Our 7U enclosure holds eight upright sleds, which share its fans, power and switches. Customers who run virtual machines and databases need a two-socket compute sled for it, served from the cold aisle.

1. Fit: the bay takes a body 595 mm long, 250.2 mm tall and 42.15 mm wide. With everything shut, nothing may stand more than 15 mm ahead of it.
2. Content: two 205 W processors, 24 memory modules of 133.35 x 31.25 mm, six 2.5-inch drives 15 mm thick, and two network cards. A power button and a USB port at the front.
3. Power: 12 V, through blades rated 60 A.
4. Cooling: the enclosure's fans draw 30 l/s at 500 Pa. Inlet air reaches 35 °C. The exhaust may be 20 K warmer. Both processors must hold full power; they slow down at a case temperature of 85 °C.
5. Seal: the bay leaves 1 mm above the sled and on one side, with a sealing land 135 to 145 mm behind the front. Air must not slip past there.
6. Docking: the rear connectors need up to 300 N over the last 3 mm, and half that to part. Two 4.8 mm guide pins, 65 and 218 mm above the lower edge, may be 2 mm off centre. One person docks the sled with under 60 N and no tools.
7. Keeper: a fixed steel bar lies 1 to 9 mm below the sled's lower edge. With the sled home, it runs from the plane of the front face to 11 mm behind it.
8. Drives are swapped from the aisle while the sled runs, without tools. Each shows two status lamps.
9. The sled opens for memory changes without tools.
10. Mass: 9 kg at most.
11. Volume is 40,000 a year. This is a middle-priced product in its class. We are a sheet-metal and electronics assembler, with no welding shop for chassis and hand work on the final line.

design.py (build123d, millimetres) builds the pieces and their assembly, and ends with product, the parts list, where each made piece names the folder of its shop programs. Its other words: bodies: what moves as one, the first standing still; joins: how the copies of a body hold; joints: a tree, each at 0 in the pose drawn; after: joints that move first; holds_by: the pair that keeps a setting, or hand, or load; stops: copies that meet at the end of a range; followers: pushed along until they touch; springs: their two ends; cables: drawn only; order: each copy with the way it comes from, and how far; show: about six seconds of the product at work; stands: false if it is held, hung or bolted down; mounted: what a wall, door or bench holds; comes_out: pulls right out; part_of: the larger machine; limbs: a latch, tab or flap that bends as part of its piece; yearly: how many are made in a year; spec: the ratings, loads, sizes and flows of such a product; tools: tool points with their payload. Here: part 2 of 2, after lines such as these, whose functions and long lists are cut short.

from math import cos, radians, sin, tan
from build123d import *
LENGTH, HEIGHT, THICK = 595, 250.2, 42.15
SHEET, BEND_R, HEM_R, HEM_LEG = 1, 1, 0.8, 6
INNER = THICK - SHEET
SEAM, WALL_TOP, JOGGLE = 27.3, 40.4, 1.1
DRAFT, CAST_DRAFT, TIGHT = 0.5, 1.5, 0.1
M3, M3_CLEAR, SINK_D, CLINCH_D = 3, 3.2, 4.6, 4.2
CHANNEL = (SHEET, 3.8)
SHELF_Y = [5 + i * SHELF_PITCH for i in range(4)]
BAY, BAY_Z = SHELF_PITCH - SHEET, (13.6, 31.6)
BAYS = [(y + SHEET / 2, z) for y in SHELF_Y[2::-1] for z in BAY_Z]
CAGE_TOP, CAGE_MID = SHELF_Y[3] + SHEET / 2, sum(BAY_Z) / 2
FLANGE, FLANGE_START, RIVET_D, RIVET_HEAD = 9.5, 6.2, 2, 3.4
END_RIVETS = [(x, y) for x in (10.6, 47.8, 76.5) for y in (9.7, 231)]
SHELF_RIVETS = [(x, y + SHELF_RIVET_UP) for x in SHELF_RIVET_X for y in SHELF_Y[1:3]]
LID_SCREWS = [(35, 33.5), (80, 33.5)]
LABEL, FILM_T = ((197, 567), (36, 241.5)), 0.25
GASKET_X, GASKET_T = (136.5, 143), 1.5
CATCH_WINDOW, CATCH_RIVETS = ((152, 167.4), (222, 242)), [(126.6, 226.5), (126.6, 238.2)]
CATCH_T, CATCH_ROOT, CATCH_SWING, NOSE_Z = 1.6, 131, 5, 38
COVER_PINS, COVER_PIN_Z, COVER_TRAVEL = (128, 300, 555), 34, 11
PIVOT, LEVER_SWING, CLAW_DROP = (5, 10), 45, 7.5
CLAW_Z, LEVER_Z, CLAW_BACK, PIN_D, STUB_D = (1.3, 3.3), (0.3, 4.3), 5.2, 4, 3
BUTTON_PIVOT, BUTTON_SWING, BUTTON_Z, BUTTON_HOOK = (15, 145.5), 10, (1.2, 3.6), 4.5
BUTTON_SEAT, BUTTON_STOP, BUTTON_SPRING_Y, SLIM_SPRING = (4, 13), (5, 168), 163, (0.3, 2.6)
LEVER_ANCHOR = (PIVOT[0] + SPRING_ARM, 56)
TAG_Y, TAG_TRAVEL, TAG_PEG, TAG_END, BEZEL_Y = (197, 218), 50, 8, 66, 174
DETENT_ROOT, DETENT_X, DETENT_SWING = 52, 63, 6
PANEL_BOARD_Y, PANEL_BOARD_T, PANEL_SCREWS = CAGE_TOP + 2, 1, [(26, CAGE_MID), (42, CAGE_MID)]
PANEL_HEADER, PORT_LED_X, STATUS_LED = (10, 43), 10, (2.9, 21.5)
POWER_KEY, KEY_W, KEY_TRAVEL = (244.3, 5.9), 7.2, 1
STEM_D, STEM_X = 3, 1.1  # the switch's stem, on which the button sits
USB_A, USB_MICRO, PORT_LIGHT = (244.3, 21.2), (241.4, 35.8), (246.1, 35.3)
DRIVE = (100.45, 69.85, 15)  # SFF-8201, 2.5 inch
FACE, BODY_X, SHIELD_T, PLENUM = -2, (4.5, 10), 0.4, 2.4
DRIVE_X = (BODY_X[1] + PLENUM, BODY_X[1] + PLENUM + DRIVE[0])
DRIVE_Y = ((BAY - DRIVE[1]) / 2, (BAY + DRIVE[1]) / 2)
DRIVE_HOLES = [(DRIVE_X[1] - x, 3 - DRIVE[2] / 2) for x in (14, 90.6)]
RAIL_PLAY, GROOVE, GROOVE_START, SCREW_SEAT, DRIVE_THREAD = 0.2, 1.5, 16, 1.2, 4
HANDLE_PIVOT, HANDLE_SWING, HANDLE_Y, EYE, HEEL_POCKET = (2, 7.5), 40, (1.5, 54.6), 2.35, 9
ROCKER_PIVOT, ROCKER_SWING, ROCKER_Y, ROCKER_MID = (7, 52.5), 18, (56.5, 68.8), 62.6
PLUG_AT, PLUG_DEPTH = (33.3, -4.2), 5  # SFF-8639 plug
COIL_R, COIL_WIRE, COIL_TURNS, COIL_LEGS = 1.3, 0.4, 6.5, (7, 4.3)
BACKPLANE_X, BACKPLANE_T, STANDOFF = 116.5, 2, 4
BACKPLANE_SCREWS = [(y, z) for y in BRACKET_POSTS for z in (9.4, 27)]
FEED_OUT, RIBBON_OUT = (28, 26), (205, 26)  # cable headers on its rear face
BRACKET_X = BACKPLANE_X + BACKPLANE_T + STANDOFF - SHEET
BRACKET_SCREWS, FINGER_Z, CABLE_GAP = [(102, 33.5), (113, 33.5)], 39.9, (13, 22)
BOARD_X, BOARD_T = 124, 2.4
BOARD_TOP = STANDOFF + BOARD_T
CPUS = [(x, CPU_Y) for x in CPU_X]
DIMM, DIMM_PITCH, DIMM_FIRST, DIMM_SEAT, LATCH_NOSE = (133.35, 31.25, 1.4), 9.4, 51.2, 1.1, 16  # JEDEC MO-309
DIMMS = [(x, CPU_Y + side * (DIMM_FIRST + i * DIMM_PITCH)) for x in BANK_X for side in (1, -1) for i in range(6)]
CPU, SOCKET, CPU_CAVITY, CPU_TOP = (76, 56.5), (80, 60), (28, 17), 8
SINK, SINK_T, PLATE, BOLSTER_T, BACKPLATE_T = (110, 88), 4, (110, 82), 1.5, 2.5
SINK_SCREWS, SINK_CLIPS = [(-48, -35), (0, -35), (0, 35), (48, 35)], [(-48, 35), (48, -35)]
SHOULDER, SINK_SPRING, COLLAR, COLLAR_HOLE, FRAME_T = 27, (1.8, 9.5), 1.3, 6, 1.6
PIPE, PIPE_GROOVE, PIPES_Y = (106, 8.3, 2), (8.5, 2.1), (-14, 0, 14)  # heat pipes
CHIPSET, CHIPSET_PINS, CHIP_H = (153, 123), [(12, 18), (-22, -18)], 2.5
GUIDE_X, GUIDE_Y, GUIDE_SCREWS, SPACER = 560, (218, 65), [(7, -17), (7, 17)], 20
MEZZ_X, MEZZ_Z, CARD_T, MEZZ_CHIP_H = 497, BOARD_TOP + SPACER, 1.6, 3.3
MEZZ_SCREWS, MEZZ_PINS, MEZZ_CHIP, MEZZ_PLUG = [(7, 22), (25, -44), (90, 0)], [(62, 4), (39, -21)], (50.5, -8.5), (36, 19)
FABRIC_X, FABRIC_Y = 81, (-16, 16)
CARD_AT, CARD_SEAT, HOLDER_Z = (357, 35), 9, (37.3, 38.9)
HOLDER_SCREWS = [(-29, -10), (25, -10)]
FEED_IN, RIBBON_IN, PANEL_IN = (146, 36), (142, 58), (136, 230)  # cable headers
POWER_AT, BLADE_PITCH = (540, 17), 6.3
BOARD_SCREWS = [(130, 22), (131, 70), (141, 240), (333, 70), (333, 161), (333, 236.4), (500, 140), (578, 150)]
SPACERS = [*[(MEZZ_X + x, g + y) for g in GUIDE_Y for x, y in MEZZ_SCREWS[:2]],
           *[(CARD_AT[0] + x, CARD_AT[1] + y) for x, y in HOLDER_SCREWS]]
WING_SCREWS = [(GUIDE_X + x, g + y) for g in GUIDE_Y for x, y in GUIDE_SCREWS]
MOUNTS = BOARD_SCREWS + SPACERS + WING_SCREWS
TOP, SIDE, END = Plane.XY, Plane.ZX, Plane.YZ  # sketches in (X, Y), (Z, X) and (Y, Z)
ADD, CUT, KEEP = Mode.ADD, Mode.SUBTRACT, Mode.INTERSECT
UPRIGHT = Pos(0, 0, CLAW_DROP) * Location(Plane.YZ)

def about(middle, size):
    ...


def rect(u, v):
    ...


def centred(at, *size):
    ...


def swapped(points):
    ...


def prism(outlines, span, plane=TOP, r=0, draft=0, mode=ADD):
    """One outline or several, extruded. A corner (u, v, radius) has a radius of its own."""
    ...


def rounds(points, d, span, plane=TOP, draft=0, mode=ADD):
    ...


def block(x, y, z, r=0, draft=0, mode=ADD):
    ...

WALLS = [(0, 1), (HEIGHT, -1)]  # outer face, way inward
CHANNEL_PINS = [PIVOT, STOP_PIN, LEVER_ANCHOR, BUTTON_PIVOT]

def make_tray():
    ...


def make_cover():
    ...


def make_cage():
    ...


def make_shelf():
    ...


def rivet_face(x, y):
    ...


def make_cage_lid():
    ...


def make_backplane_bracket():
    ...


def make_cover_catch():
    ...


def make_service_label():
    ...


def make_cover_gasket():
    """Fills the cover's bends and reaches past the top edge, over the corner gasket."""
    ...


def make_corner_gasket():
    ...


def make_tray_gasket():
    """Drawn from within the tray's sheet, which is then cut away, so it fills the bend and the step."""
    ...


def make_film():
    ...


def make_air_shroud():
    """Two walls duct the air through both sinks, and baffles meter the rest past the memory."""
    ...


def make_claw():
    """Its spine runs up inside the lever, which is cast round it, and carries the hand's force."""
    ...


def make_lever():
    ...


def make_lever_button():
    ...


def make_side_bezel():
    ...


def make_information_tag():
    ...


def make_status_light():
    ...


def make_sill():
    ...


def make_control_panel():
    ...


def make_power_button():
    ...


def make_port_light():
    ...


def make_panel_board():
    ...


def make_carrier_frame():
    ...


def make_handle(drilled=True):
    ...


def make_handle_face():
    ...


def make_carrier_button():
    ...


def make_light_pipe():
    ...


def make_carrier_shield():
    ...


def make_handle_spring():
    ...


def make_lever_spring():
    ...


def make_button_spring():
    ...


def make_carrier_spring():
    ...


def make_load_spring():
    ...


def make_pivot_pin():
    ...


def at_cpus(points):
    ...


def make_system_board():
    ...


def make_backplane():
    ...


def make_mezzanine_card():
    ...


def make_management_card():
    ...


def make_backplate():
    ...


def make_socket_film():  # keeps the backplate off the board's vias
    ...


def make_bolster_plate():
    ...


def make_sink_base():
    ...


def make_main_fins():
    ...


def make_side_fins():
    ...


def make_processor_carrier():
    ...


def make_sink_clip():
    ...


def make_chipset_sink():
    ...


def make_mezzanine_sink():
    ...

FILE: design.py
def make_guide_block(drilled=True):
    bore = (0, 6.6)
    with BuildPart() as p:
        prism([(0, 0), (0, 14.4), (-3.2, 14.5), (-3.2, 28), (-1.2, 28), (-1.2, 16.7), (2.5, 16.6), (2.5, 0)], about(0, 50), SIDE)
        block((0.5, 37), about(0, 15), (0, SPACER), 0.8, CAST_DRAFT)
        block((16, 28), about(0, 15), (0, -1.3))
        block((2.5, 14), about(0, 10), (0, SPACER - 2), 1, CAST_DRAFT, CUT)
        rounds([bore], 5.5, (37, 17), END, 0.7, CUT)
        rounds([bore], 10.5, (37, 34), END, 45, CUT)
        prism([rect((16.2, 34.5), about(y, 2.9)) for y in (-4.15, 4.15)], (SPACER, 10.5), r=0.8, draft=CAST_DRAFT, mode=CUT)  # coring
        prism(rect((-5.1, -3), (10.5, SPACER + 1)), (37, 33.5), END, mode=CUT)  # key slot
        rounds(GUIDE_SCREWS, 3.4, (0, 2.5), mode=CUT)
        if drilled:
            rounds([(MEZZ_X + MEZZ_SCREWS[2][0] - GUIDE_X, 0)], M3, (SPACER - 7, SPACER), mode=CUT)
    return p.part

def make_card_holder():
    z0, z1 = HOLDER_Z
    with BuildPart() as p:
        prism([(-52, 3), (-52, -9), (-40, -9), (-36, -16.5), (32, -16.5), (36, -9), (52, -9), (52, 3)], HOLDER_Z, r=1)
        prism([centred((x, y), 8, 1.4) for x in (-43, 43) for y in (-1.6, 1.6)], (z0, z0 - 3))
        rounds(HOLDER_SCREWS, 11, (z0, MEZZ_Z), draft=1)
        rounds(HOLDER_SCREWS, 8.2, (z1, MEZZ_Z + CARD_T), draft=1, mode=CUT)
        rounds(HOLDER_SCREWS, 3.4, (MEZZ_Z, z1), mode=CUT)
        rounds([(-5, -3.5)], 3, HOLDER_Z, mode=CUT)
    return p.part


def make_pull_tab():
    with BuildPart() as p:
        block((-10, 0), (-25, 0), (HOLDER_Z[1], HOLDER_Z[1] + 1.3), 2)  # points away from the memory
        rounds([(-5, -3.5)], 2.8, HOLDER_Z)
    return p.part


# ---- Bought parts

def stack(*steps, bore=0):
    """Round part along Z: (diameter, from, to, cone angle)."""
    with BuildPart() as p:
        for d, z0, z1, *cone in steps:
            rounds([(0, 0)], d, (z0, z1), draft=sum(cone))
        if bore:
            rounds([(0, 0)], bore, steps[0][1:3], mode=CUT)
    return p.part


def screw(*steps):
    """The first step is the head, which has a cross recess."""
    d, top = steps[0][0], max(steps[0][1:3])
    with BuildPart() as p:
        add(stack(*steps))
        prism([centred((0, 0), d / 2, 0.6), centred((0, 0), 0.6, d / 2)], (top, top - 0.6), mode=CUT)
    return p.part


def pan_screw(length):
    with BuildPart() as p:
        add(screw((5.6, 0, 2.4), (M3, 0, -length)))
        fillet(p.edges().filter_by(GeomType.CIRCLE).sort_by(Axis.Z)[-1], 1.2)
    return p.part


def rivet(grip):
    return stack((RIVET_HEAD, 0, -0.65, 45), (RIVET_D + 0.1, 0, -grip), (3.2, -grip, -grip - 0.3)) - stack((1.2, 0, -1))


def brick(length, width, height, r=0):
    with BuildPart() as p:
        prism(centred((0, 0), length, width), (0, height), r=r)
    return p.part


def make_drive():
    (py, pz), end = PLUG_AT, DRIVE_X[1]
    with BuildPart() as p:
        block(DRIVE_X, DRIVE_Y, about(0, DRIVE[2]), 1)
        block((end - PLUG_DEPTH, end), about(py, 42.4), about(pz, 5.4), mode=CUT)
        block((end - PLUG_DEPTH, end - 0.3), about(py, 37), about(pz, 1))
        for face, way in zip(DRIVE_Y, (1, -1)):
            rounds(swapped(DRIVE_HOLES), M3, (face, face + way * DRIVE_THREAD), SIDE, mode=CUT)
        rounds([(x, y) for x, _ in DRIVE_HOLES for y in about(BAY / 2, 61.72)], M3, (-DRIVE[2] / 2, 1 - DRIVE[2] / 2), mode=CUT)
    return p.part


def make_drive_socket():
    nose = DRIVE_X[1] - PLUG_DEPTH
    with BuildPart() as p:
        prism(centred(PLUG_AT, 42, 5), (nose + 1, BACKPLANE_X), END)
        prism(centred(PLUG_AT, 42, 5), (nose + 1, nose), END, draft=45)
        prism(centred(PLUG_AT, 37.2, 1.2), (nose, nose + PLUG_DEPTH), END, mode=CUT)
    return p.part


def make_memory_slot():
    with BuildPart() as p:
        prism(centred((0, 0), DIMM[0] + 1, 6.2), (0, 5.5))
        prism(centred((0, 0), DIMM[0], DIMM[2] - TIGHT), (DIMM_SEAT, 6), mode=CUT)
    return p.part


def make_memory_latch():
    end = DIMM[0] / 2
    with BuildPart() as p:
        prism([(0, end + 0.5), (0, end + 4), (17, end + 4), (18, end + 5.3), (21, end + 5.3), (21, end + 0.3), (17.5, end - 0.5), (LATCH_NOSE, end - 0.5), (LATCH_NOSE, end + 0.5)], about(0, 6.2), SIDE)
    return p.part


def make_memory_module():
    length, height, t = DIMM
    with BuildPart() as p:
        prism(centred((0, 0), length, t), (0, height))
        prism([centred((x, 0), 58, 3.8) for x in (-33, 33)], (6, height - 1.5))
        prism([rect((LATCH_NOSE - DIMM_SEAT, 20.5), about(x, 4.2)) for x in about(0, length)], about(0, t), SIDE, mode=CUT)
        prism(centred((5.6, 0), 1.5, t), (0, 4), mode=CUT)
    return p.part


def make_processor_socket():
    with BuildPart() as p:
        prism(centred((0, 0), *SOCKET), (0, 4.5))
        prism(centred((0, 0), CPU[0] + 0.1, CPU[1] + 0.1), (3, 4.5), mode=CUT)
    return p.part


def make_processor():
    with BuildPart() as p:
        prism(centred((0, 0), *CPU), (3, 4.8))
        prism(centred((0, 0), CPU[0] - 6, CPU[1] - 6), (4.8, CPU_TOP), r=2)
    return p.part


def make_power_connector():
    with BuildPart() as p:
        block((0, 35), about(0, 22), (0, 20))
        block((22, 35), about(0, 19.5), (1.2, 18.8), mode=CUT)
        prism(centred((0, 10), 21.2, 19.3), (35, 34), END, draft=45, mode=CUT)
    return p.part


def make_power_blade():
    with BuildPart() as p:
        prism([(2.5, 22), (2.5, 31), (3.5, 32.5), (9.5, 32.5), (10.5, 31), (10.5, 22)], about(0, 1.6), SIDE)
    return p.part


def shroud_for(length, width, height, depth, wall):
    """A socket, open at the top."""
    with BuildPart() as p:
        prism(centred((0, 0), length + 2 * wall, width + 2 * wall), (0, height))
        prism(centred((0, 0), length, width), (height - depth, height), mode=CUT)
    return p.part


def make_fabric_connector():
    with BuildPart() as p:
        block((0, 26), about(0, 15), (-13, 0))
        chamfer(p.faces().sort_by(Axis.X)[-1].edges(), 1.3)
        prism([centred((y, -6.5), 1, 9) for y in (-4, -2, 0, 2, 4)], (20, 26), END, mode=CUT)
    return p.part


def usb_shell(at, height, width, depth, r):
    floor = PANEL_BOARD_Y + PANEL_BOARD_T
    with BuildPart() as p:
        prism(centred(at, height, width), (0.5, depth), END, r)
        block((3, depth), (floor, at[0]), about(at[1], width))
        prism(centred(at, height - 0.6, width - 0.6), (0.5, depth * 0.65), END, r - 0.2, mode=CUT)
    return p.part


make_usb_socket = lambda: usb_shell(USB_A, 5.7, 13.1, 14.5, 0.5)  # USB type A, 12.5 x 5.1
make_micro_socket = lambda: usb_shell(USB_MICRO, 2.45, 7.5, 7, 0.6)  # USB Micro-AB, 6.9 x 1.85


def make_usb_tongue():
    with BuildPart() as p:
        prism(centred((USB_A[0] + 1, USB_A[1]), 1.8, 11.1), (0.8, 14.5 * 0.65), END)
    return p.part


def make_power_switch():
    with BuildPart() as p:
        block((4, 8), (PANEL_BOARD_Y + PANEL_BOARD_T - POWER_KEY[0], 3), about(0, 6))
        rounds([(0, 0)], STEM_D + 0.2, (4, 5 + KEY_TRAVEL), END, mode=CUT)
    return p.part


def place(x=0, y=0, z=0, way=(0, 0, 1)):
    """A place on the bench, for a piece whose own Z points that way."""
    return UPRIGHT * Location(Plane((x, y, z), x_dir=(0, 1, 0) if way[0] else (1, 0, 0), z_dir=way))


FRONT, BACK, UP, DOWN, UNDER = (-1, 0, 0), (1, 0, 0), (0, 1, 0), (0, -1, 0), (0, 0, -1)

if __name__ == "__main__":
    def copies(piece, points, z=0, way=(0, 0, 1)):
        return [place(x, y, z, way) * piece for x, y in points]

    def in_bays(piece, x=0, y=0, z=0, way=(0, 0, 1)):
        return [place(x, floor + y, mid + z, way) * piece for floor, mid in BAYS]

    def in_walls(piece, points, depth=0):
        return [place(x, face + way * depth, z, (0, -way, 0)) * piece for face, way in WALLS for x, z in points]

    def on_cards(piece, points, z, way=(0, 0, 1)):
        return copies(piece, [(MEZZ_X + x, g + y) for g in GUIDE_Y for x, y in points], z, way)

    def latches(first):
        slots = [at for i, at in enumerate(DIMMS) if i % 2 == first]
        return [place(*at, BOARD_TOP) * Rot(0, 0, a) * latch for at in slots for a in (0, 180)]

    base, card_top, chip_top = BOARD_TOP + CPU_TOP, MEZZ_Z + CARD_T, MEZZ_Z + CARD_T + MEZZ_CHIP_H

    latch, standoff = make_memory_latch(), stack((CLINCH_D, 0, STANDOFF), bore=M3)
    flat_screw, board_screw, long_screw = screw((SINK_D, 0, -0.8, 45), (M3, 0, -4)), pan_screw(6), pan_screw(8)
    wafer_screw, captive_screw = screw((5, 0, 1), (M3, 0, -5)), screw((7, 0, 4), (M3, 0, -6))
    push_pin = stack((4.5, 2, 6), (2.9, 2, -CHIP_H - BOARD_T), (3.9, -CHIP_H - BOARD_T, -7.1, 25)) - stack((1.9, 5, -8))
    spacer = extrude(RegularPolygon(2.5, 6, major_radius=False), SPACER) + stack((M3, 0, -6)) - stack((M3, SPACER, SPACER - 7))
    dowel, short_dowel = stack((2.02, -8.5, 8.5)), stack((2.02, -8, 8))  # the knurls of 2.2 are drawn plain
    mid = sum(CHANNEL) / 2
    assembly = Compound(children=[
        place() * make_tray(),  # Tray-1
        *copies(standoff, MOUNTS),  # Standoff
        place(z=SHEET) * make_film(),  # Film-1
        place() * make_cage(),  # Cage-1
        *copies(make_shelf(), [(0, y) for y in SHELF_Y[1:3]]),  # Shelf
        place() * make_cage_lid(),  # Cage lid-1
        *[place(*at, rivet_face(*at)) * rivet(2 * SHEET) for at in END_RIVETS + SHELF_RIVETS],  # Rivet
        *in_walls(flat_screw, LID_SCREWS),  # Chassis screw
        *in_walls(flat_screw, BRACKET_SCREWS, JOGGLE),  # Chassis screw
        *copies(make_pivot_pin(), CHANNEL_PINS),  # Pivot pin
        place(*PIVOT) * make_claw(),  # Claw-1

        place(*PIVOT) * make_lever(),  # Lever-1
        place(LEVER_ANCHOR[0], PIVOT[1] + CLAW_BACK, mid, UP) * make_lever_spring(),  # Lever spring-1
        place() * make_lever_button(),  # Lever button-1
        place(BUTTON_SEAT[0], BUTTON_SPRING_Y, mid, BACK) * make_button_spring(),  # Button spring-1
        place() * make_side_bezel(),  # Side bezel-1
        place() * make_information_tag(),  # Information tag-1
        place() * make_status_light(),  # Status light-1
        place() * make_sill(),  # Sill-1
        place() * make_control_panel(),  # Control panel-1
        place(0, *POWER_KEY) * make_power_button(),  # Power button-1
        place(0, *PORT_LIGHT) * make_port_light(),  # Port light-1
        UPRIGHT * Location(SIDE.offset(PANEL_BOARD_Y)) * make_panel_board(),  # Panel board-1
        place(0, *POWER_KEY) * make_power_switch(),  # Power switch-1
        place(0, *POWER_KEY, BACK) * stack((STEM_D, STEM_X, 5)),  # Switch plunger-1
        place() * make_usb_socket(),  # USB socket-1
        place() * make_usb_tongue(),  # USB tongue-1
        place() * make_micro_socket(),  # Micro socket-1
        *[place(x, CAGE_TOP - SHEET, z, UP) * stack((CLINCH_D, 0, 3), bore=M3) for x, z in PANEL_SCREWS],  # Panel standoff
        *[place(x, PANEL_BOARD_Y + PANEL_BOARD_T, z, UP) * pan_screw(4) for x, z in PANEL_SCREWS],  # Panel screw
        *in_bays(make_carrier_frame()),  # Carrier frame
        *in_bays(make_handle()),  # Handle
        *in_bays(make_handle_face()),  # Handle face
        *in_bays(make_handle_spring(), *HANDLE_PIVOT),  # Handle spring
        *in_bays(dowel, *HANDLE_PIVOT),  # Handle pin
        *in_bays(make_carrier_button()),  # Carrier button
        *in_bays(make_carrier_spring(), FACE + 1.6, ROCKER_MID, way=BACK),  # Carrier spring
        *in_bays(short_dowel, *ROCKER_PIVOT),  # Button pin
        *in_bays(make_light_pipe()),  # Light pipe
        *in_bays(make_carrier_shield()),  # Carrier shield
        *in_bays(make_drive()),  # Drive
        *[c for x, z in DRIVE_HOLES for y, way in ((SCREW_SEAT, DOWN), (BAY - SCREW_SEAT, UP)) for c in in_bays(wafer_screw, x, y, z, way)],  # Drive screw
        place() * make_backplane_bracket(),  # Backplane bracket-1
        *[place(BRACKET_X + SHEET, y, z, FRONT) * standoff for y, z in BACKPLANE_SCREWS],  # Standoff
        place(BACKPLANE_X, way=BACK) * make_backplane(),  # Backplane-1
        *in_bays(make_drive_socket()),  # Drive socket
        *[place(BACKPLANE_X, y, z, FRONT) * pan_screw(5) for y, z in BACKPLANE_SCREWS],  # Backplane screw
        place(z=STANDOFF) * make_system_board(),  # System board-1
        *copies(board_screw, BOARD_SCREWS, BOARD_TOP),  # Board screw
        *copies(make_memory_slot(), DIMMS, BOARD_TOP),  # Memory slot
        *latches(0),  # Black latch
        *latches(1),  # White latch
        *copies(make_memory_module(), DIMMS, BOARD_TOP + DIMM_SEAT),  # Memory module
        *copies(make_backplate(), CPUS, STANDOFF - FILM_T - BACKPLATE_T),  # Backplate
        *copies(make_socket_film(), CPUS, STANDOFF - FILM_T),  # Socket film
        *copies(make_bolster_plate(), CPUS, BOARD_TOP),  # Bolster plate
        *copies(board_screw, at_cpus(SINK_CLIPS), BOARD_TOP + BOLSTER_T),  # Plate screw
        *copies(make_processor_socket(), CPUS, BOARD_TOP),  # Processor socket
        *copies(make_processor(), CPUS, BOARD_TOP),  # Processor
        *copies(make_processor_carrier(), CPUS, base),  # Processor carrier
        *copies(make_sink_base(), CPUS, base),  # Sink base
        *copies(brick(*PIPE), at_cpus([(0, y) for y in PIPES_Y]), base + SINK_T - PIPE_GROOVE[1]),  # Heat pipe
        *copies(make_main_fins(), CPUS, base + SINK_T),  # Main fins
        *copies(make_side_fins(), at_cpus([(x, y) for x in (-24.5, 24.5) for y in (-36, 36)]), base + SINK_T),  # Side fins
        *copies(make_sink_clip(), at_cpus(SINK_CLIPS), base + SINK_T),  # Sink clip
        *copies(make_load_spring(), at_cpus(SINK_SCREWS), base + SINK_T),  # Load spring
        *copies(screw((10, SHOULDER, SHOULDER + 3), (4.6, 0, SHOULDER), (M3, 0, -6)), at_cpus(SINK_SCREWS), BOARD_TOP + BOLSTER_T),  # Sink screw
        place(*CHIPSET, BOARD_TOP) * brick(28, 28, CHIP_H),  # Chipset-1
        place(*CHIPSET, BOARD_TOP + CHIP_H) * make_chipset_sink(),  # Chipset sink-1
        *copies(push_pin, [(CHIPSET[0] + x, CHIPSET[1] + y) for x, y in CHIPSET_PINS], BOARD_TOP + CHIP_H),  # Push pin
        place(*POWER_AT, BOARD_TOP) * make_power_connector(),  # Power connector-1
        *copies(make_power_blade(), [(POWER_AT[0], POWER_AT[1] + i * BLADE_PITCH) for i in (-1, 0, 1)], BOARD_TOP),  # Power blade
        *copies(make_guide_block(), [(GUIDE_X, y) for y in GUIDE_Y], BOARD_TOP),  # Guide block
        *copies(long_screw, WING_SCREWS, BOARD_TOP + 2.5),  # Guide screw
        *copies(spacer, SPACERS, BOARD_TOP),  # Spacer
        *on_cards(shroud_for(40, 8, 10, 4, 1.5), [MEZZ_PLUG], BOARD_TOP),  # Mezzanine socket
        *on_cards(brick(40, 8, SPACER - 6), [MEZZ_PLUG], MEZZ_Z, UNDER),  # Mezzanine plug
        *on_cards(make_mezzanine_card(), [(0, 0)], MEZZ_Z),  # Mezzanine card
        *on_cards(make_fabric_connector(), [(FABRIC_X, y) for y in FABRIC_Y], MEZZ_Z),  # Fabric connector
        *on_cards(brick(17, 17, MEZZ_CHIP_H), [MEZZ_CHIP], card_top),  # Network chip
        *on_cards(make_mezzanine_sink(), [(0, 0)], chip_top),  # Mezzanine sink
        *on_cards(push_pin, MEZZ_PINS, chip_top),  # Push pin
        *on_cards(captive_screw, MEZZ_SCREWS, card_top),  # Captive screw
        place(*CARD_AT, BOARD_TOP) * shroud_for(40, CARD_T - TIGHT, 8, 8 + BOARD_TOP - CARD_SEAT, 2.5),  # Card slot-1
        place(CARD_AT[0], CARD_AT[1] + CARD_T / 2, CARD_SEAT, DOWN) * make_management_card(),  # Management card-1
        place(*CARD_AT) * make_card_holder(),  # Card holder-1
        place(*CARD_AT) * make_pull_tab(),  # Pull tab-1
        *copies(captive_screw, SPACERS[4:], card_top),  # Captive screw
        place() * make_air_shroud(),  # Air shroud-1
        place() * make_cover(),  # Cover-1
        *in_walls(stack((STUB_D + TIGHT, 0, -SHEET), (STUB_D, -SHEET, -4)), [(x, COVER_PIN_Z) for x in COVER_PINS]),  # Cover pin
        place() * make_cover_catch(),  # Cover catch-1
        *copies(rivet(SHEET + CATCH_T), CATCH_RIVETS, THICK),  # Catch rivet
        place(z=THICK) * make_service_label(),  # Service label-1
        place() * make_cover_gasket(),  # Cover gasket-1
        place(0, HEIGHT, THICK, UP) * make_corner_gasket(),  # Corner gasket-1
        place() * make_tray_gasket(),  # Tray gasket-1
    ])


# ---- The product

def at(x, y, z=0):
    """A point on the bench, as it lies in the upright sled."""
    return [z, x, y + CLAW_DROP]


def each(name, first, last=None):
    return [f"{name}-{n}" for n in (range(first, last + 1) if last else range(1, first + 1))]


def made(material, finish, *names, **words):
    return {n: {"folder": n.lower().replace(" ", "_"), "material": material, "finish": finish, **words} for n in names}


def bought(what, finish, *names, **words):
    return {n: {"bought": what, "finish": finish, **words} for n in names}


def m3(male, z0, z1):
    return [{"male": male, "d": M3, "pitch": 0.5, "from": [0, 0, z0], "to": [0, 0, z1]}]


def put(names, way, travel=60):
    return {"put": [names] if isinstance(names, str) else names, "from": way, "travel": travel}


def group(name, first, *steps):
    return {"group": name, "steps": [{"put": [first]}, *steps]}


def pairs(names, other, how):
    return [[n, other, how] for n in names]


LID, FLOOR, AISLE, REAR, ABOVE, BELOW = [1, 0, 0], [-1, 0, 0], [0, -1, 0], [0, 1, 0], [0, 0, 1], [0, 0, -1]
STEEL, RESIN, BLACK, BLUE, GREY = "galvanised steel DX51D", "PC-ABS V0", "#1c1c1e plastic", "#4f8fdc plastic", "#3b3b3e plastic"
BAY_NUMBERS, CHANNEL_MID = range(1, len(BAYS) + 1), sum(CHANNEL) / 2
N_MOUNTS, N_RIVETS = len(MOUNTS), len(END_RIVETS + SHELF_RIVETS)
BRACKET_STANDOFFS = each("Standoff", N_MOUNTS + 1, N_MOUNTS + len(BACKPLANE_SCREWS))


def drive_screws(n):
    return [f"Drive screw-{n + 6 * k}" for k in range(4)]


def in_bay(n, x, y, z=0):
    return at(x, BAYS[n - 1][0] + y, BAYS[n - 1][1] + z)


def slot_latches(n):
    return each("Black latch" if n % 2 else "White latch", (n + 1) // 2 * 2 - 1, (n + 1) // 2 * 2)


def carrier_steps(n):
    return [group(f"handle {n}", f"Handle-{n}", put(f"Handle face-{n}", AISLE, 10)),
            group(f"carrier {n}", f"Carrier frame-{n}", put(f"Handle spring-{n}", AISLE, 10), put(f"@handle {n}", AISLE, 15), put(f"Handle pin-{n}", LID, 20),
                  {"put": [f"Carrier button-{n}"], "path": [[0, 0, 1], [0, 20, 0]]}, put(f"Button pin-{n}", LID, 20),
                  put(f"Light pipe-{n}", REAR, 120), put(f"Carrier spring-{n}", REAR, 15), put(f"Carrier shield-{n}", REAR, 105),
                  put(f"Drive-{n}", LID, 20), put(drive_screws(n)[::2], BELOW, 10), put(drive_screws(n)[1::2], ABOVE, 10)),
            put(f"@carrier {n}", AISLE, 120)]  # it goes in with its handle open, which is shut last


def sink_steps(n):
    return [group(f"sink {n}", f"Sink base-{n}", put(each("Heat pipe", 3 * n - 2, 3 * n), LID), put([f"Main fins-{n}", *each("Side fins", 4 * n - 3, 4 * n)], LID),
                  put(f"Processor carrier-{n}", FLOOR), put(each("Sink clip", 2 * n - 1, 2 * n), LID)),
            put(f"Processor-{n}", LID), put(f"@sink {n}", LID), put(each("Load spring", 4 * n - 3, 4 * n), LID), put(each("Sink screw", 4 * n - 3, 4 * n), LID)]


def mezzanine_steps(n):
    return [group(f"mezzanine {n}", f"Mezzanine card-{n}", put([f"Mezzanine plug-{n}", *each("Fabric connector", 2 * n - 1, 2 * n)], FLOOR),
                  put(f"Network chip-{n}", LID), put(f"Mezzanine sink-{n}", LID), put(each("Push pin", 2 * n + 1, 2 * n + 2), LID)),
            put(f"@mezzanine {n}", LID), put(each("Captive screw", 3 * n - 2, 3 * n), LID)]


def cable(d, finish, *points):
    return {"d": d, "finish": finish, "through": [["chassis", at(*point), way] for point, way in points]}


def backplane_wire(d, finish, start, end, aside, *between):
    """One wire from the backplane's rear face down to the system board."""
    x = end[0] + aside
    return cable(d, finish, ((BACKPLANE_X + BACKPLANE_T, start[0] + aside, start[1]), REAR), *[((x, y, 35), BELOW) for y in between], ((x, end[1], BOARD_TOP), FLOOR))


product = {
    "name": "Two-socket compute sled",
    "yearly": 40000,
    "pieces": {
        **made(STEEL, "zinc steel", "Tray", "Cover", "Cage", "Shelf", "Cage lid", "Backplane bracket", "Backplate", "Bolster plate"),
        **made("steel C45", "zinc steel", "Claw"),
        **made("cold-heading steel C10C", "zinc steel", "Pivot pin", set=True),
        **made("stainless steel 304", "stainless steel", "Carrier shield"),
        **made("stainless spring steel 301", "stainless steel", "Handle spring", flexible=True),
        **made("spring steel", "steel", "Lever spring", "Button spring", "Carrier spring", "Load spring"),
        **made("zinc", "#a6a8ab paint", "Lever"), **made("zinc", "chrome", "Handle"), **made("zinc", "zinc steel", "Guide block"),
        **made("aluminium A380", "aluminium", "Mezzanine sink"),
        **made("aluminium 6063-T6", "black anodised aluminium", "Chipset sink"),
        **made("copper", "nickel", "Sink base"),
        **made("aluminium 1050-H14", "nickel", "Main fins", "Side fins"),
        **made(RESIN, BLACK, "Sill", "Information tag", "Air shroud", "Card holder", "Processor carrier"),
        **made(RESIN, "#2e2e31 plastic", "Control panel", "Side bezel"),
        **made("PBT-GF30 V0", "#2e2e31 plastic", "Carrier frame"),
        **made(RESIN, GREY, "Handle face", "Carrier button", "Power button"),
        **made(RESIN, BLUE, "Lever button", "Cover catch", "Sink clip", "Pull tab"),
        **made("PC", "#19a8f0 plastic", "Status light"),
        **made("PC", "#3fd648 plastic", "Light pipe", "Port light"),
        **made("PC V0", BLACK, "Film", "Socket film"),
        **made("PET", "#e9ecee plastic", "Service label"),
        **made("foam", "#9a7654 fabric", "Cover gasket", "Corner gasket", "Tray gasket"),
        **made("FR4", "green", "System board", "Backplane", "Mezzanine card", "Management card", "Panel board"),
        "Standoff": {"bought": "STANDOFF M3x4"}, "Panel standoff": {"bought": "STANDOFF M3x3"},
        "Panel screw": {"bought": "ISO7045 M3x4"}, "Backplane screw": {"bought": "ISO7045 M3x5"}, "Board screw": {"bought": "ISO7045 M3x6"},
        "Plate screw": {"bought": "ISO7045 M3x6"}, "Guide screw": {"bought": "ISO7045 M3x8"},
        **bought("hardened knurled pin 2 x 17, knurl at one end", "steel", "Handle pin", material="steel"),
        **bought("knurled pin 2 x 16, knurl at one end", "steel", "Button pin", material="steel"),
        **bought("countersunk tubular rivet 2 x 2", "zinc steel", "Rivet", material="steel", set=True),
        **bought("countersunk tubular rivet 2 x 2.6", "zinc steel", "Catch rivet", material="steel", set=True),
        **bought("self-clinching pin 3 x 4", "stainless steel", "Cover pin", material="stainless steel 304"),
        **bought("undercut flat head screw M3 x 4", "zinc steel", "Chassis screw", material="steel", threads=m3(True, -0.8, -4)),
        **bought("wafer head screw M3 x 5 with locking patch", "zinc steel", "Drive screw", material="steel", threads=m3(True, 0, -5)),
        **bought("captive screw M3 x 6 with blue cap", BLUE, "Captive screw", material="steel", threads=m3(True, 0, -6)),  # its retainer is left out
        **bought("shoulder screw M3, shoulder 4.6 x 27", "steel", "Sink screw", material="steel", threads=m3(True, 0, -6)),
        **bought("hexagon spacer M3 x 20, male and female", "nickel", "Spacer", material="brass", threads=m3(True, 0, -6) + m3(False, SPACER, SPACER - 7)),
        **bought("sprung push pin 3 x 7", "brass", "Push pin", material="brass", flexible=True),  # its split and its spring are left out
        **bought("heat pipe 6 x 106, flattened to 2", "copper", "Heat pipe", material="copper", grams=9),
        **bought("2.5 inch SAS drive, 15 mm, 9 W", "#26272a paint", "Drive", grams=210, threads=[
            {"male": False, "d": M3, "pitch": 0.5, "from": [x, y, z], "to": [x, y + way * DRIVE_THREAD, z]} for x, z in DRIVE_HOLES for y, way in zip(DRIVE_Y, (1, -1))]),
        **bought("SFF-8639 drive socket", BLACK, "Drive socket", grams=3),
        **bought("processor LGA 3647, 205 W", "nickel", "Processor", grams=110),  # the grease between each chip and its sink is left out
        **bought("socket LGA 3647", BLACK, "Processor socket", grams=35),
        **bought("DDR4 DIMM 32 GB, 4 W", "#17502f plastic", "Memory module", grams=19),
        **bought("DDR4 slot, 288 contacts, with latches", BLACK, "Memory slot", "Black latch", grams=3),
        **bought("DDR4 slot, 288 contacts, with latches", "#e8e4d8 plastic", "White latch", grams=3),
        **bought("chipset, 15 W", BLACK, "Chipset", grams=6),
        **bought("Ethernet controller 2 x 25 Gb/s, 9 W", "nickel", "Network chip", grams=4),
        **bought("power connector, three blades, 60 A", BLACK, "Power connector", grams=12),
        **bought("power connector, three blades, 60 A", "gold", "Power blade", material="copper"),
        **bought("orthogonal fabric connector, 2 mm pitch", "#66748c plastic", "Fabric connector", grams=9),
        **bought("mezzanine socket, 160 contacts", "#d9d2bd plastic", "Mezzanine socket", grams=5),
        **bought("mezzanine plug, 160 contacts", "#d9d2bd plastic", "Mezzanine plug", grams=6),
        **bought("card edge connector, 76 contacts at 1 mm", BLACK, "Card slot", grams=4),
        **bought("USB 3.0 type A socket", "steel", "USB socket", grams=2),
        **bought("USB 3.0 type A socket", "#2f6fd6 plastic", "USB tongue", grams=0.3),
        **bought("USB Micro-AB socket", "steel", "Micro socket", grams=0.3),
        **bought("tactile switch 6 x 6, right angle, 1 mm travel, with green lamp", BLACK, "Power switch", "Switch plunger", material="PA6"),
    },

    "bodies": {
        "chassis": ["Tray-1"],
        "lever": ["Lever-1", "Claw-1"],
        "lever button": ["Lever button-1"],
        "tag": ["Information tag-1"],
        "power button": ["Power button-1", "Switch plunger-1"],
        "cover": ["Cover-1", "Cover catch-1", "Service label-1", "Cover gasket-1", "Corner gasket-1", *each("Cover pin", 6), *each("Catch rivet", 2)],
        **{f"carrier {n}": [f"{c}-{n}" for c in ("Carrier frame", "Carrier shield", "Light pipe", "Button pin", "Drive", "Handle spring", "Carrier spring")]
           + drive_screws(n) for n in BAY_NUMBERS},
        **{f"handle {n}": [f"Handle-{n}", f"Handle face-{n}", f"Handle pin-{n}"] for n in BAY_NUMBERS},
        **{f"button {n}": [f"Carrier button-{n}"] for n in BAY_NUMBERS},
    },

    "joins": [
        # standoffs and cover pins are clinched: the sheet flows into a groove in each
        *pairs(each("Standoff", N_MOUNTS), "Tray-1", "press"), *pairs(BRACKET_STANDOFFS, "Backplane bracket-1", "press"),
        *pairs(each("Panel standoff", 2), "Cage-1", "press"), *pairs(each("Cover pin", 6), "Cover-1", "press"),
        *pairs(each("Rivet", 6), "Cage-1", "stake"), *[[f"Rivet-{n}", f"Shelf-{2 - n % 2}", "stake"] for n in range(7, N_RIVETS + 1)],
        *pairs(each("Catch rivet", 2), "Cover catch-1", "stake"), *pairs(each("Pivot pin", 4), "Cage-1", "stake"), *pairs(each("Pivot pin", 4), "Tray-1", "stake"),
        *pairs(["Film-1", "Tray gasket-1"], "Tray-1", "glue"), *pairs(["Service label-1", "Cover gasket-1", "Corner gasket-1"], "Cover-1", "glue"),
        ["Lever-1", "Claw-1", "overmould"], ["Power button-1", "Switch plunger-1", "press"], ["Port light-1", "Control panel-1", "glue"],
        ["Pull tab-1", "Card holder-1", "weld"],  # ultrasonic, on a ridge that is left out
        *pairs(["Power switch-1", "USB socket-1", "Micro socket-1"], "Panel board-1", "solder"), *pairs(each("Drive socket", 6), "Backplane-1", "solder"),
        *pairs([*each("Memory slot", 24), *each("Processor socket", 2), *each("Mezzanine socket", 2), "Chipset-1", "Card slot-1"], "System board-1", "solder"),
        ["Power connector-1", "System board-1", "solder"], *[[f"Fabric connector-{n}", f"Mezzanine card-{(n + 1) // 2}", "solder"] for n in range(1, 5)],
        # modules and card are gripped by sprung contacts, and pull out by hand
        *[[f"Memory module-{n}", f"Memory slot-{n}", "press"] for n in range(1, 25)], ["Management card-1", "Card slot-1", "press"],
        *[[f"Memory module-{n}", latch, "snap"] for n in range(1, 25) for latch in slot_latches(n)],
        *pairs(each("Push pin", 2), "System board-1", "snap"),
        *[j for n in (1, 2) for j in (
            *pairs([f"Main fins-{n}", *each("Side fins", 4 * n - 3, 4 * n), *each("Heat pipe", 3 * n - 2, 3 * n)], f"Sink base-{n}", "solder"),
            *pairs(each("Sink clip", 2 * n - 1, 2 * n), f"Processor carrier-{n}", "snap"), [f"Socket film-{n}", f"Backplate-{n}", "glue"],
            *pairs([f"Mezzanine plug-{n}", f"Network chip-{n}"], f"Mezzanine card-{n}", "solder"),
            *pairs(each("Push pin", 2 * n + 1, 2 * n + 2), f"Mezzanine card-{n}", "snap"))],
        *[j for n in BAY_NUMBERS for j in ([f"Handle face-{n}", f"Handle-{n}", "glue"], [f"Handle pin-{n}", f"Handle-{n}", "press"], [f"Button pin-{n}", f"Carrier frame-{n}", "press"])],
    ],
    "joints": [
        {"name": "lever button", "type": "hinge", "on": "chassis", "moves": "lever button", "at": at(*BUTTON_PIVOT, CHANNEL_MID), "axis": FLOOR, "range": [0, BUTTON_SWING]},
        {"name": "lever", "type": "hinge", "on": "chassis", "moves": "lever", "at": at(*PIVOT, CHANNEL_MID), "axis": LID, "range": [0, LEVER_SWING],
         "after": {"lever button": BUTTON_SWING}, "holds_by": ["Lever button-1", "Lever-1"]},
        {"name": "tag", "type": "slide", "on": "chassis", "moves": "tag", "at": at(TAG_PEG, sum(TAG_Y) / 2, 3), "axis": AISLE, "range": [0, TAG_TRAVEL]},
        {"name": "power", "type": "slide", "on": "chassis", "moves": "power button", "at": at(1, *POWER_KEY), "axis": REAR, "range": [0, KEY_TRAVEL]},
        {"name": "cover", "type": "slide", "on": "chassis", "moves": "cover", "at": at(COVER_PINS[1], HEIGHT / 2, COVER_PIN_Z), "axis": REAR, "range": [0, COVER_TRAVEL],
         "after": {"cover release": CATCH_SWING}},  # at the end of its slide the cover lifts off
        *[j for n in BAY_NUMBERS for j in (
            {"name": f"carrier {n}", "type": "slide", "on": "chassis", "moves": f"carrier {n}", "at": in_bay(n, 50, BAY / 2), "axis": AISLE, "range": [0, 115],
             "comes_out": True, "after": {f"button {n}": ROCKER_SWING, f"handle {n}": HANDLE_SWING}},
            {"name": f"button {n}", "type": "hinge", "on": f"carrier {n}", "moves": f"button {n}", "at": in_bay(n, *ROCKER_PIVOT), "axis": FLOOR, "range": [0, ROCKER_SWING]},
            {"name": f"handle {n}", "type": "hinge", "on": f"carrier {n}", "moves": f"handle {n}", "at": in_bay(n, *HANDLE_PIVOT), "axis": LID, "range": [0, HANDLE_SWING],
             "after": {f"button {n}": ROCKER_SWING}, "holds_by": [f"Carrier button-{n}", f"Handle-{n}"]})],
    ],
    "limbs": [
        {"name": "cover release", "of": "Cover catch-1", "box": [[CATCH_ROOT, 220, NOSE_Z - 1], [170, 250, 43]],
         "at": at(CATCH_ROOT, 232, INNER - CATCH_T / 2), "axis": ABOVE, "range": [0, CATCH_SWING]},
        {"name": "tag detent", "of": "Information tag-1", "box": [[DETENT_ROOT + 1, TAG_Y[0] - 2, 2], [TAG_END + 1, TAG_Y[0] + 2.4, 4]],
         "at": at(DETENT_ROOT + 1, TAG_Y[0] + 0.75, 3), "axis": LID, "range": [0, DETENT_SWING]},
    ],
    "followers": [{"joint": "tag detent", "between": ["tag detent", "Side bezel-1"], "toward": -1}],
    "stops": [
        {"joint": "lever", "at": 0, "between": ["Lever-1", "Tray-1"]}, {"joint": "lever", "at": LEVER_SWING, "between": ["Claw-1", "Pivot pin-2"]},
        *[{"joint": j, "at": a, "between": [c, "Side bezel-1"]} for j, c, end in (("lever button", "Lever button-1", BUTTON_SWING), ("tag", "Information tag-1", TAG_TRAVEL)) for a in (0, end)],
        *[{"joint": "cover", "at": a, "between": ["Cover pin-1", "Tray-1"]} for a in (0, COVER_TRAVEL)],
        {"joint": "cover release", "at": CATCH_SWING, "between": ["cover release", "Tray-1"]},
        {"joint": "power", "at": 0, "between": ["Power button-1", "Control panel-1"]}, {"joint": "power", "at": KEY_TRAVEL, "between": ["Switch plunger-1", "Power switch-1"]},
        *[s for n in BAY_NUMBERS for s in (
            {"joint": f"carrier {n}", "at": 0, "between": [f"Drive-{n}", f"Drive socket-{n}"]},
            {"joint": f"button {n}", "at": 0, "between": [f"Carrier button-{n}", f"Carrier frame-{n}"]},
            {"joint": f"button {n}", "at": ROCKER_SWING, "between": [f"Carrier button-{n}", f"Carrier shield-{n}"]},
            *[{"joint": f"handle {n}", "at": a, "between": [f"Handle-{n}", f"Carrier frame-{n}"]} for a in (0, HANDLE_SWING)])],
    ],
    "springs": [
        {"copy": "Lever spring-1", "from": ["lever", at(LEVER_ANCHOR[0], PIVOT[1] + CLAW_BACK, CHANNEL_MID)], "to": ["chassis", at(LEVER_ANCHOR[0], LEVER_ANCHOR[1] - PIN_D / 2, CHANNEL_MID)]},
        {"copy": "Button spring-1", "from": ["lever button", at(BUTTON_SEAT[0], BUTTON_SPRING_Y, CHANNEL_MID)], "to": ["chassis", at(BUTTON_SEAT[1], BUTTON_SPRING_Y, CHANNEL_MID)]},
        *[{"copy": f"Load spring-{n}", "from": ["chassis", at(x, y, BOARD_TOP + CPU_TOP + SINK_T)], "to": ["chassis", at(x, y, BOARD_TOP + BOLSTER_T + SHOULDER)]}
          for n, (x, y) in enumerate(at_cpus(SINK_SCREWS), 1)],
        *[s for n in BAY_NUMBERS for s in (
            {"copy": f"Carrier spring-{n}", "from": [f"button {n}", in_bay(n, FACE + 1.6, ROCKER_MID)], "to": [f"carrier {n}", in_bay(n, BODY_X[1], ROCKER_MID)]},
            {"copy": f"Handle spring-{n}", "from": [f"handle {n}", in_bay(n, HANDLE_PIVOT[0] - COIL_R, HANDLE_PIVOT[1] + COIL_LEGS[0], -1.4)],
             "to": [f"carrier {n}", in_bay(n, HANDLE_PIVOT[0] + COIL_R, HANDLE_PIVOT[1] + COIL_LEGS[1], 1.4)]})],
    ],
    "cables": [
        *[backplane_wire(3, "black rubber", RIBBON_OUT, RIBBON_IN, (i - 3.5) * 3, 182, 80) for i in range(8)],
        *[backplane_wire(1.8, f"{colour} rubber", FEED_OUT, FEED_IN, (i - 1.5) * 3) for i, colour in enumerate(("red", "red", "black", "black"))],
        cable(3.5, "black rubber", ((PANEL_HEADER[1], PANEL_BOARD_Y + PANEL_BOARD_T, PANEL_HEADER[0]), ABOVE), ((54, 246.5, 11), REAR),
              ((BRACKET_X, 246.6, sum(CABLE_GAP) / 2), REAR), ((*PANEL_IN, BOARD_TOP), FLOOR)),
    ],
    "order": [
        {"put": ["Tray-1"]}, put(each("Standoff", N_MOUNTS), FLOOR, 10), put("Film-1", LID),
        group("lever", "Claw-1", put("Lever-1", AISLE, 10)),  # the lever is cast round the claw
        group("panel board", "Panel board-1", put(["Power switch-1", "Switch plunger-1"], ABOVE), put(["USB socket-1", "USB tongue-1"], ABOVE), put("Micro socket-1", ABOVE)),
        group("cage", "Cage-1", put(each("Panel standoff", 2), BELOW, 10), put(each("Pivot pin", 4), FLOOR, 10), put(each("Shelf", 2), LID), put("Sill-1", BELOW, 10), put("Control panel-1", ABOVE, 20),
              put("Power button-1", REAR, 20), put("@panel board", REAR), put("Port light-1", REAR), put(each("Panel screw", 2), ABOVE, 10),
              put("Cage lid-1", LID), put(each("Rivet", N_RIVETS), LID, 10), put("@lever", FLOOR, 10), put("Lever spring-1", FLOOR, 10),
              put("Lever button-1", FLOOR, 10), put("Information tag-1", FLOOR, 10), put("Side bezel-1", FLOOR, 10), put("Button spring-1", FLOOR, 10), put("Status light-1", FLOOR, 10)),
        put("@cage", LID), put(each("Chassis screw", 2), BELOW, 10), put(each("Chassis screw", 3, 4), ABOVE, 10),
        group("backplane", "Backplane-1", put(each("Drive socket", 6), AISLE, 20)),
        group("bracket", "Backplane bracket-1", put(BRACKET_STANDOFFS, REAR, 10), put("@backplane", AISLE), put(each("Backplane screw", len(BACKPLANE_SCREWS)), AISLE, 10)),
        *[group(f"backplate {n}", f"Backplate-{n}", put(f"Socket film-{n}", LID, 10)) for n in (1, 2)],
        group("board", "System board-1", put([*each("Memory slot", 24), *each("Black latch", 24), *each("White latch", 24)], LID),
              put(["Power connector-1", *each("Power blade", 3)], LID), put([*each("Processor socket", 2), *each("Mezzanine socket", 2), "Chipset-1", "Card slot-1"], LID),
              put(["@backplate 1", "@backplate 2"], FLOOR), put(each("Bolster plate", 2), LID), put(each("Plate screw", 4), LID), put("Chipset sink-1", LID), put(each("Push pin", 2), LID)),
        put("@board", LID), put([*each("Board screw", len(BOARD_SCREWS)), *each("Spacer", 6), *each("Guide block", 2)], LID), put(each("Guide screw", 4), LID),
        put("@bracket", LID), put(each("Chassis screw", 5, 6), BELOW, 10), put(each("Chassis screw", 7, 8), ABOVE, 10),
        *sink_steps(1), *sink_steps(2), put(each("Memory module", 24), LID), *mezzanine_steps(1), *mezzanine_steps(2),
        put("Management card-1", LID), group("holder", "Card holder-1", put("Pull tab-1", LID)), put("@holder", LID), put(each("Captive screw", 7, 8), LID), put("Air shroud-1", LID),
        group("cover", "Cover-1", put(each("Cover pin", 3), BELOW, 10), put(each("Cover pin", 4, 6), ABOVE, 10), put("Cover catch-1", FLOOR),
              put(each("Catch rivet", 2), LID, 10), put(["Service label-1", "Cover gasket-1"], LID, 10), put("Corner gasket-1", ABOVE, 10)),
        {"put": ["@cover"], "path": [[0, COVER_TRAVEL, 0], [30, 0, 0]]}, put("Tray gasket-1", ABOVE, 10),
        *[s for n in BAY_NUMBERS for s in carrier_steps(n)],
    ],
    "show": [
        {"move": {"power": KEY_TRAVEL}, "seconds": 0.3}, {"light": True, "move": {"power": 0}, "seconds": 0.5},
        {"move": {"button 2": ROCKER_SWING}, "seconds": 0.3}, {"move": {"handle 2": HANDLE_SWING}, "seconds": 0.5}, {"move": {"carrier 2": 90}, "seconds": 1},
        {"move": {"carrier 2": 0}, "seconds": 0.8}, {"move": {"handle 2": 0}, "seconds": 0.4}, {"move": {"button 2": 0}, "seconds": 0.2},
        {"move": {"lever button": BUTTON_SWING}, "seconds": 0.3}, {"move": {"lever": LEVER_SWING}, "seconds": 1}, {"move": {"lever": 0}, "seconds": 0.8},
        {"move": {"lever button": 0}, "seconds": 0.2},
    ],
    "stands": False, "mounted": ["Tray-1"], "part_of": "7U modular enclosure",
    "spec": {
        "size": [THICK + GASKET_T, None, HEIGHT + CLAW_DROP + GASKET_T], "grams": 8100, "volts": 12, "watts": 650,
        "mates": [["Drive-1", "drive 2.5"], ["Memory module-1", "DIMM"]],
        "swap": {"pull": AISLE, "grip": "Lever-1", "release": "lever button", "tools": False},
        "air": {"in": AISLE, "watts": 650, "rise": 18, "m_s": 3},
        "amps": {"Power blade-1": 54, "Power blade-3": 54},
    },
}
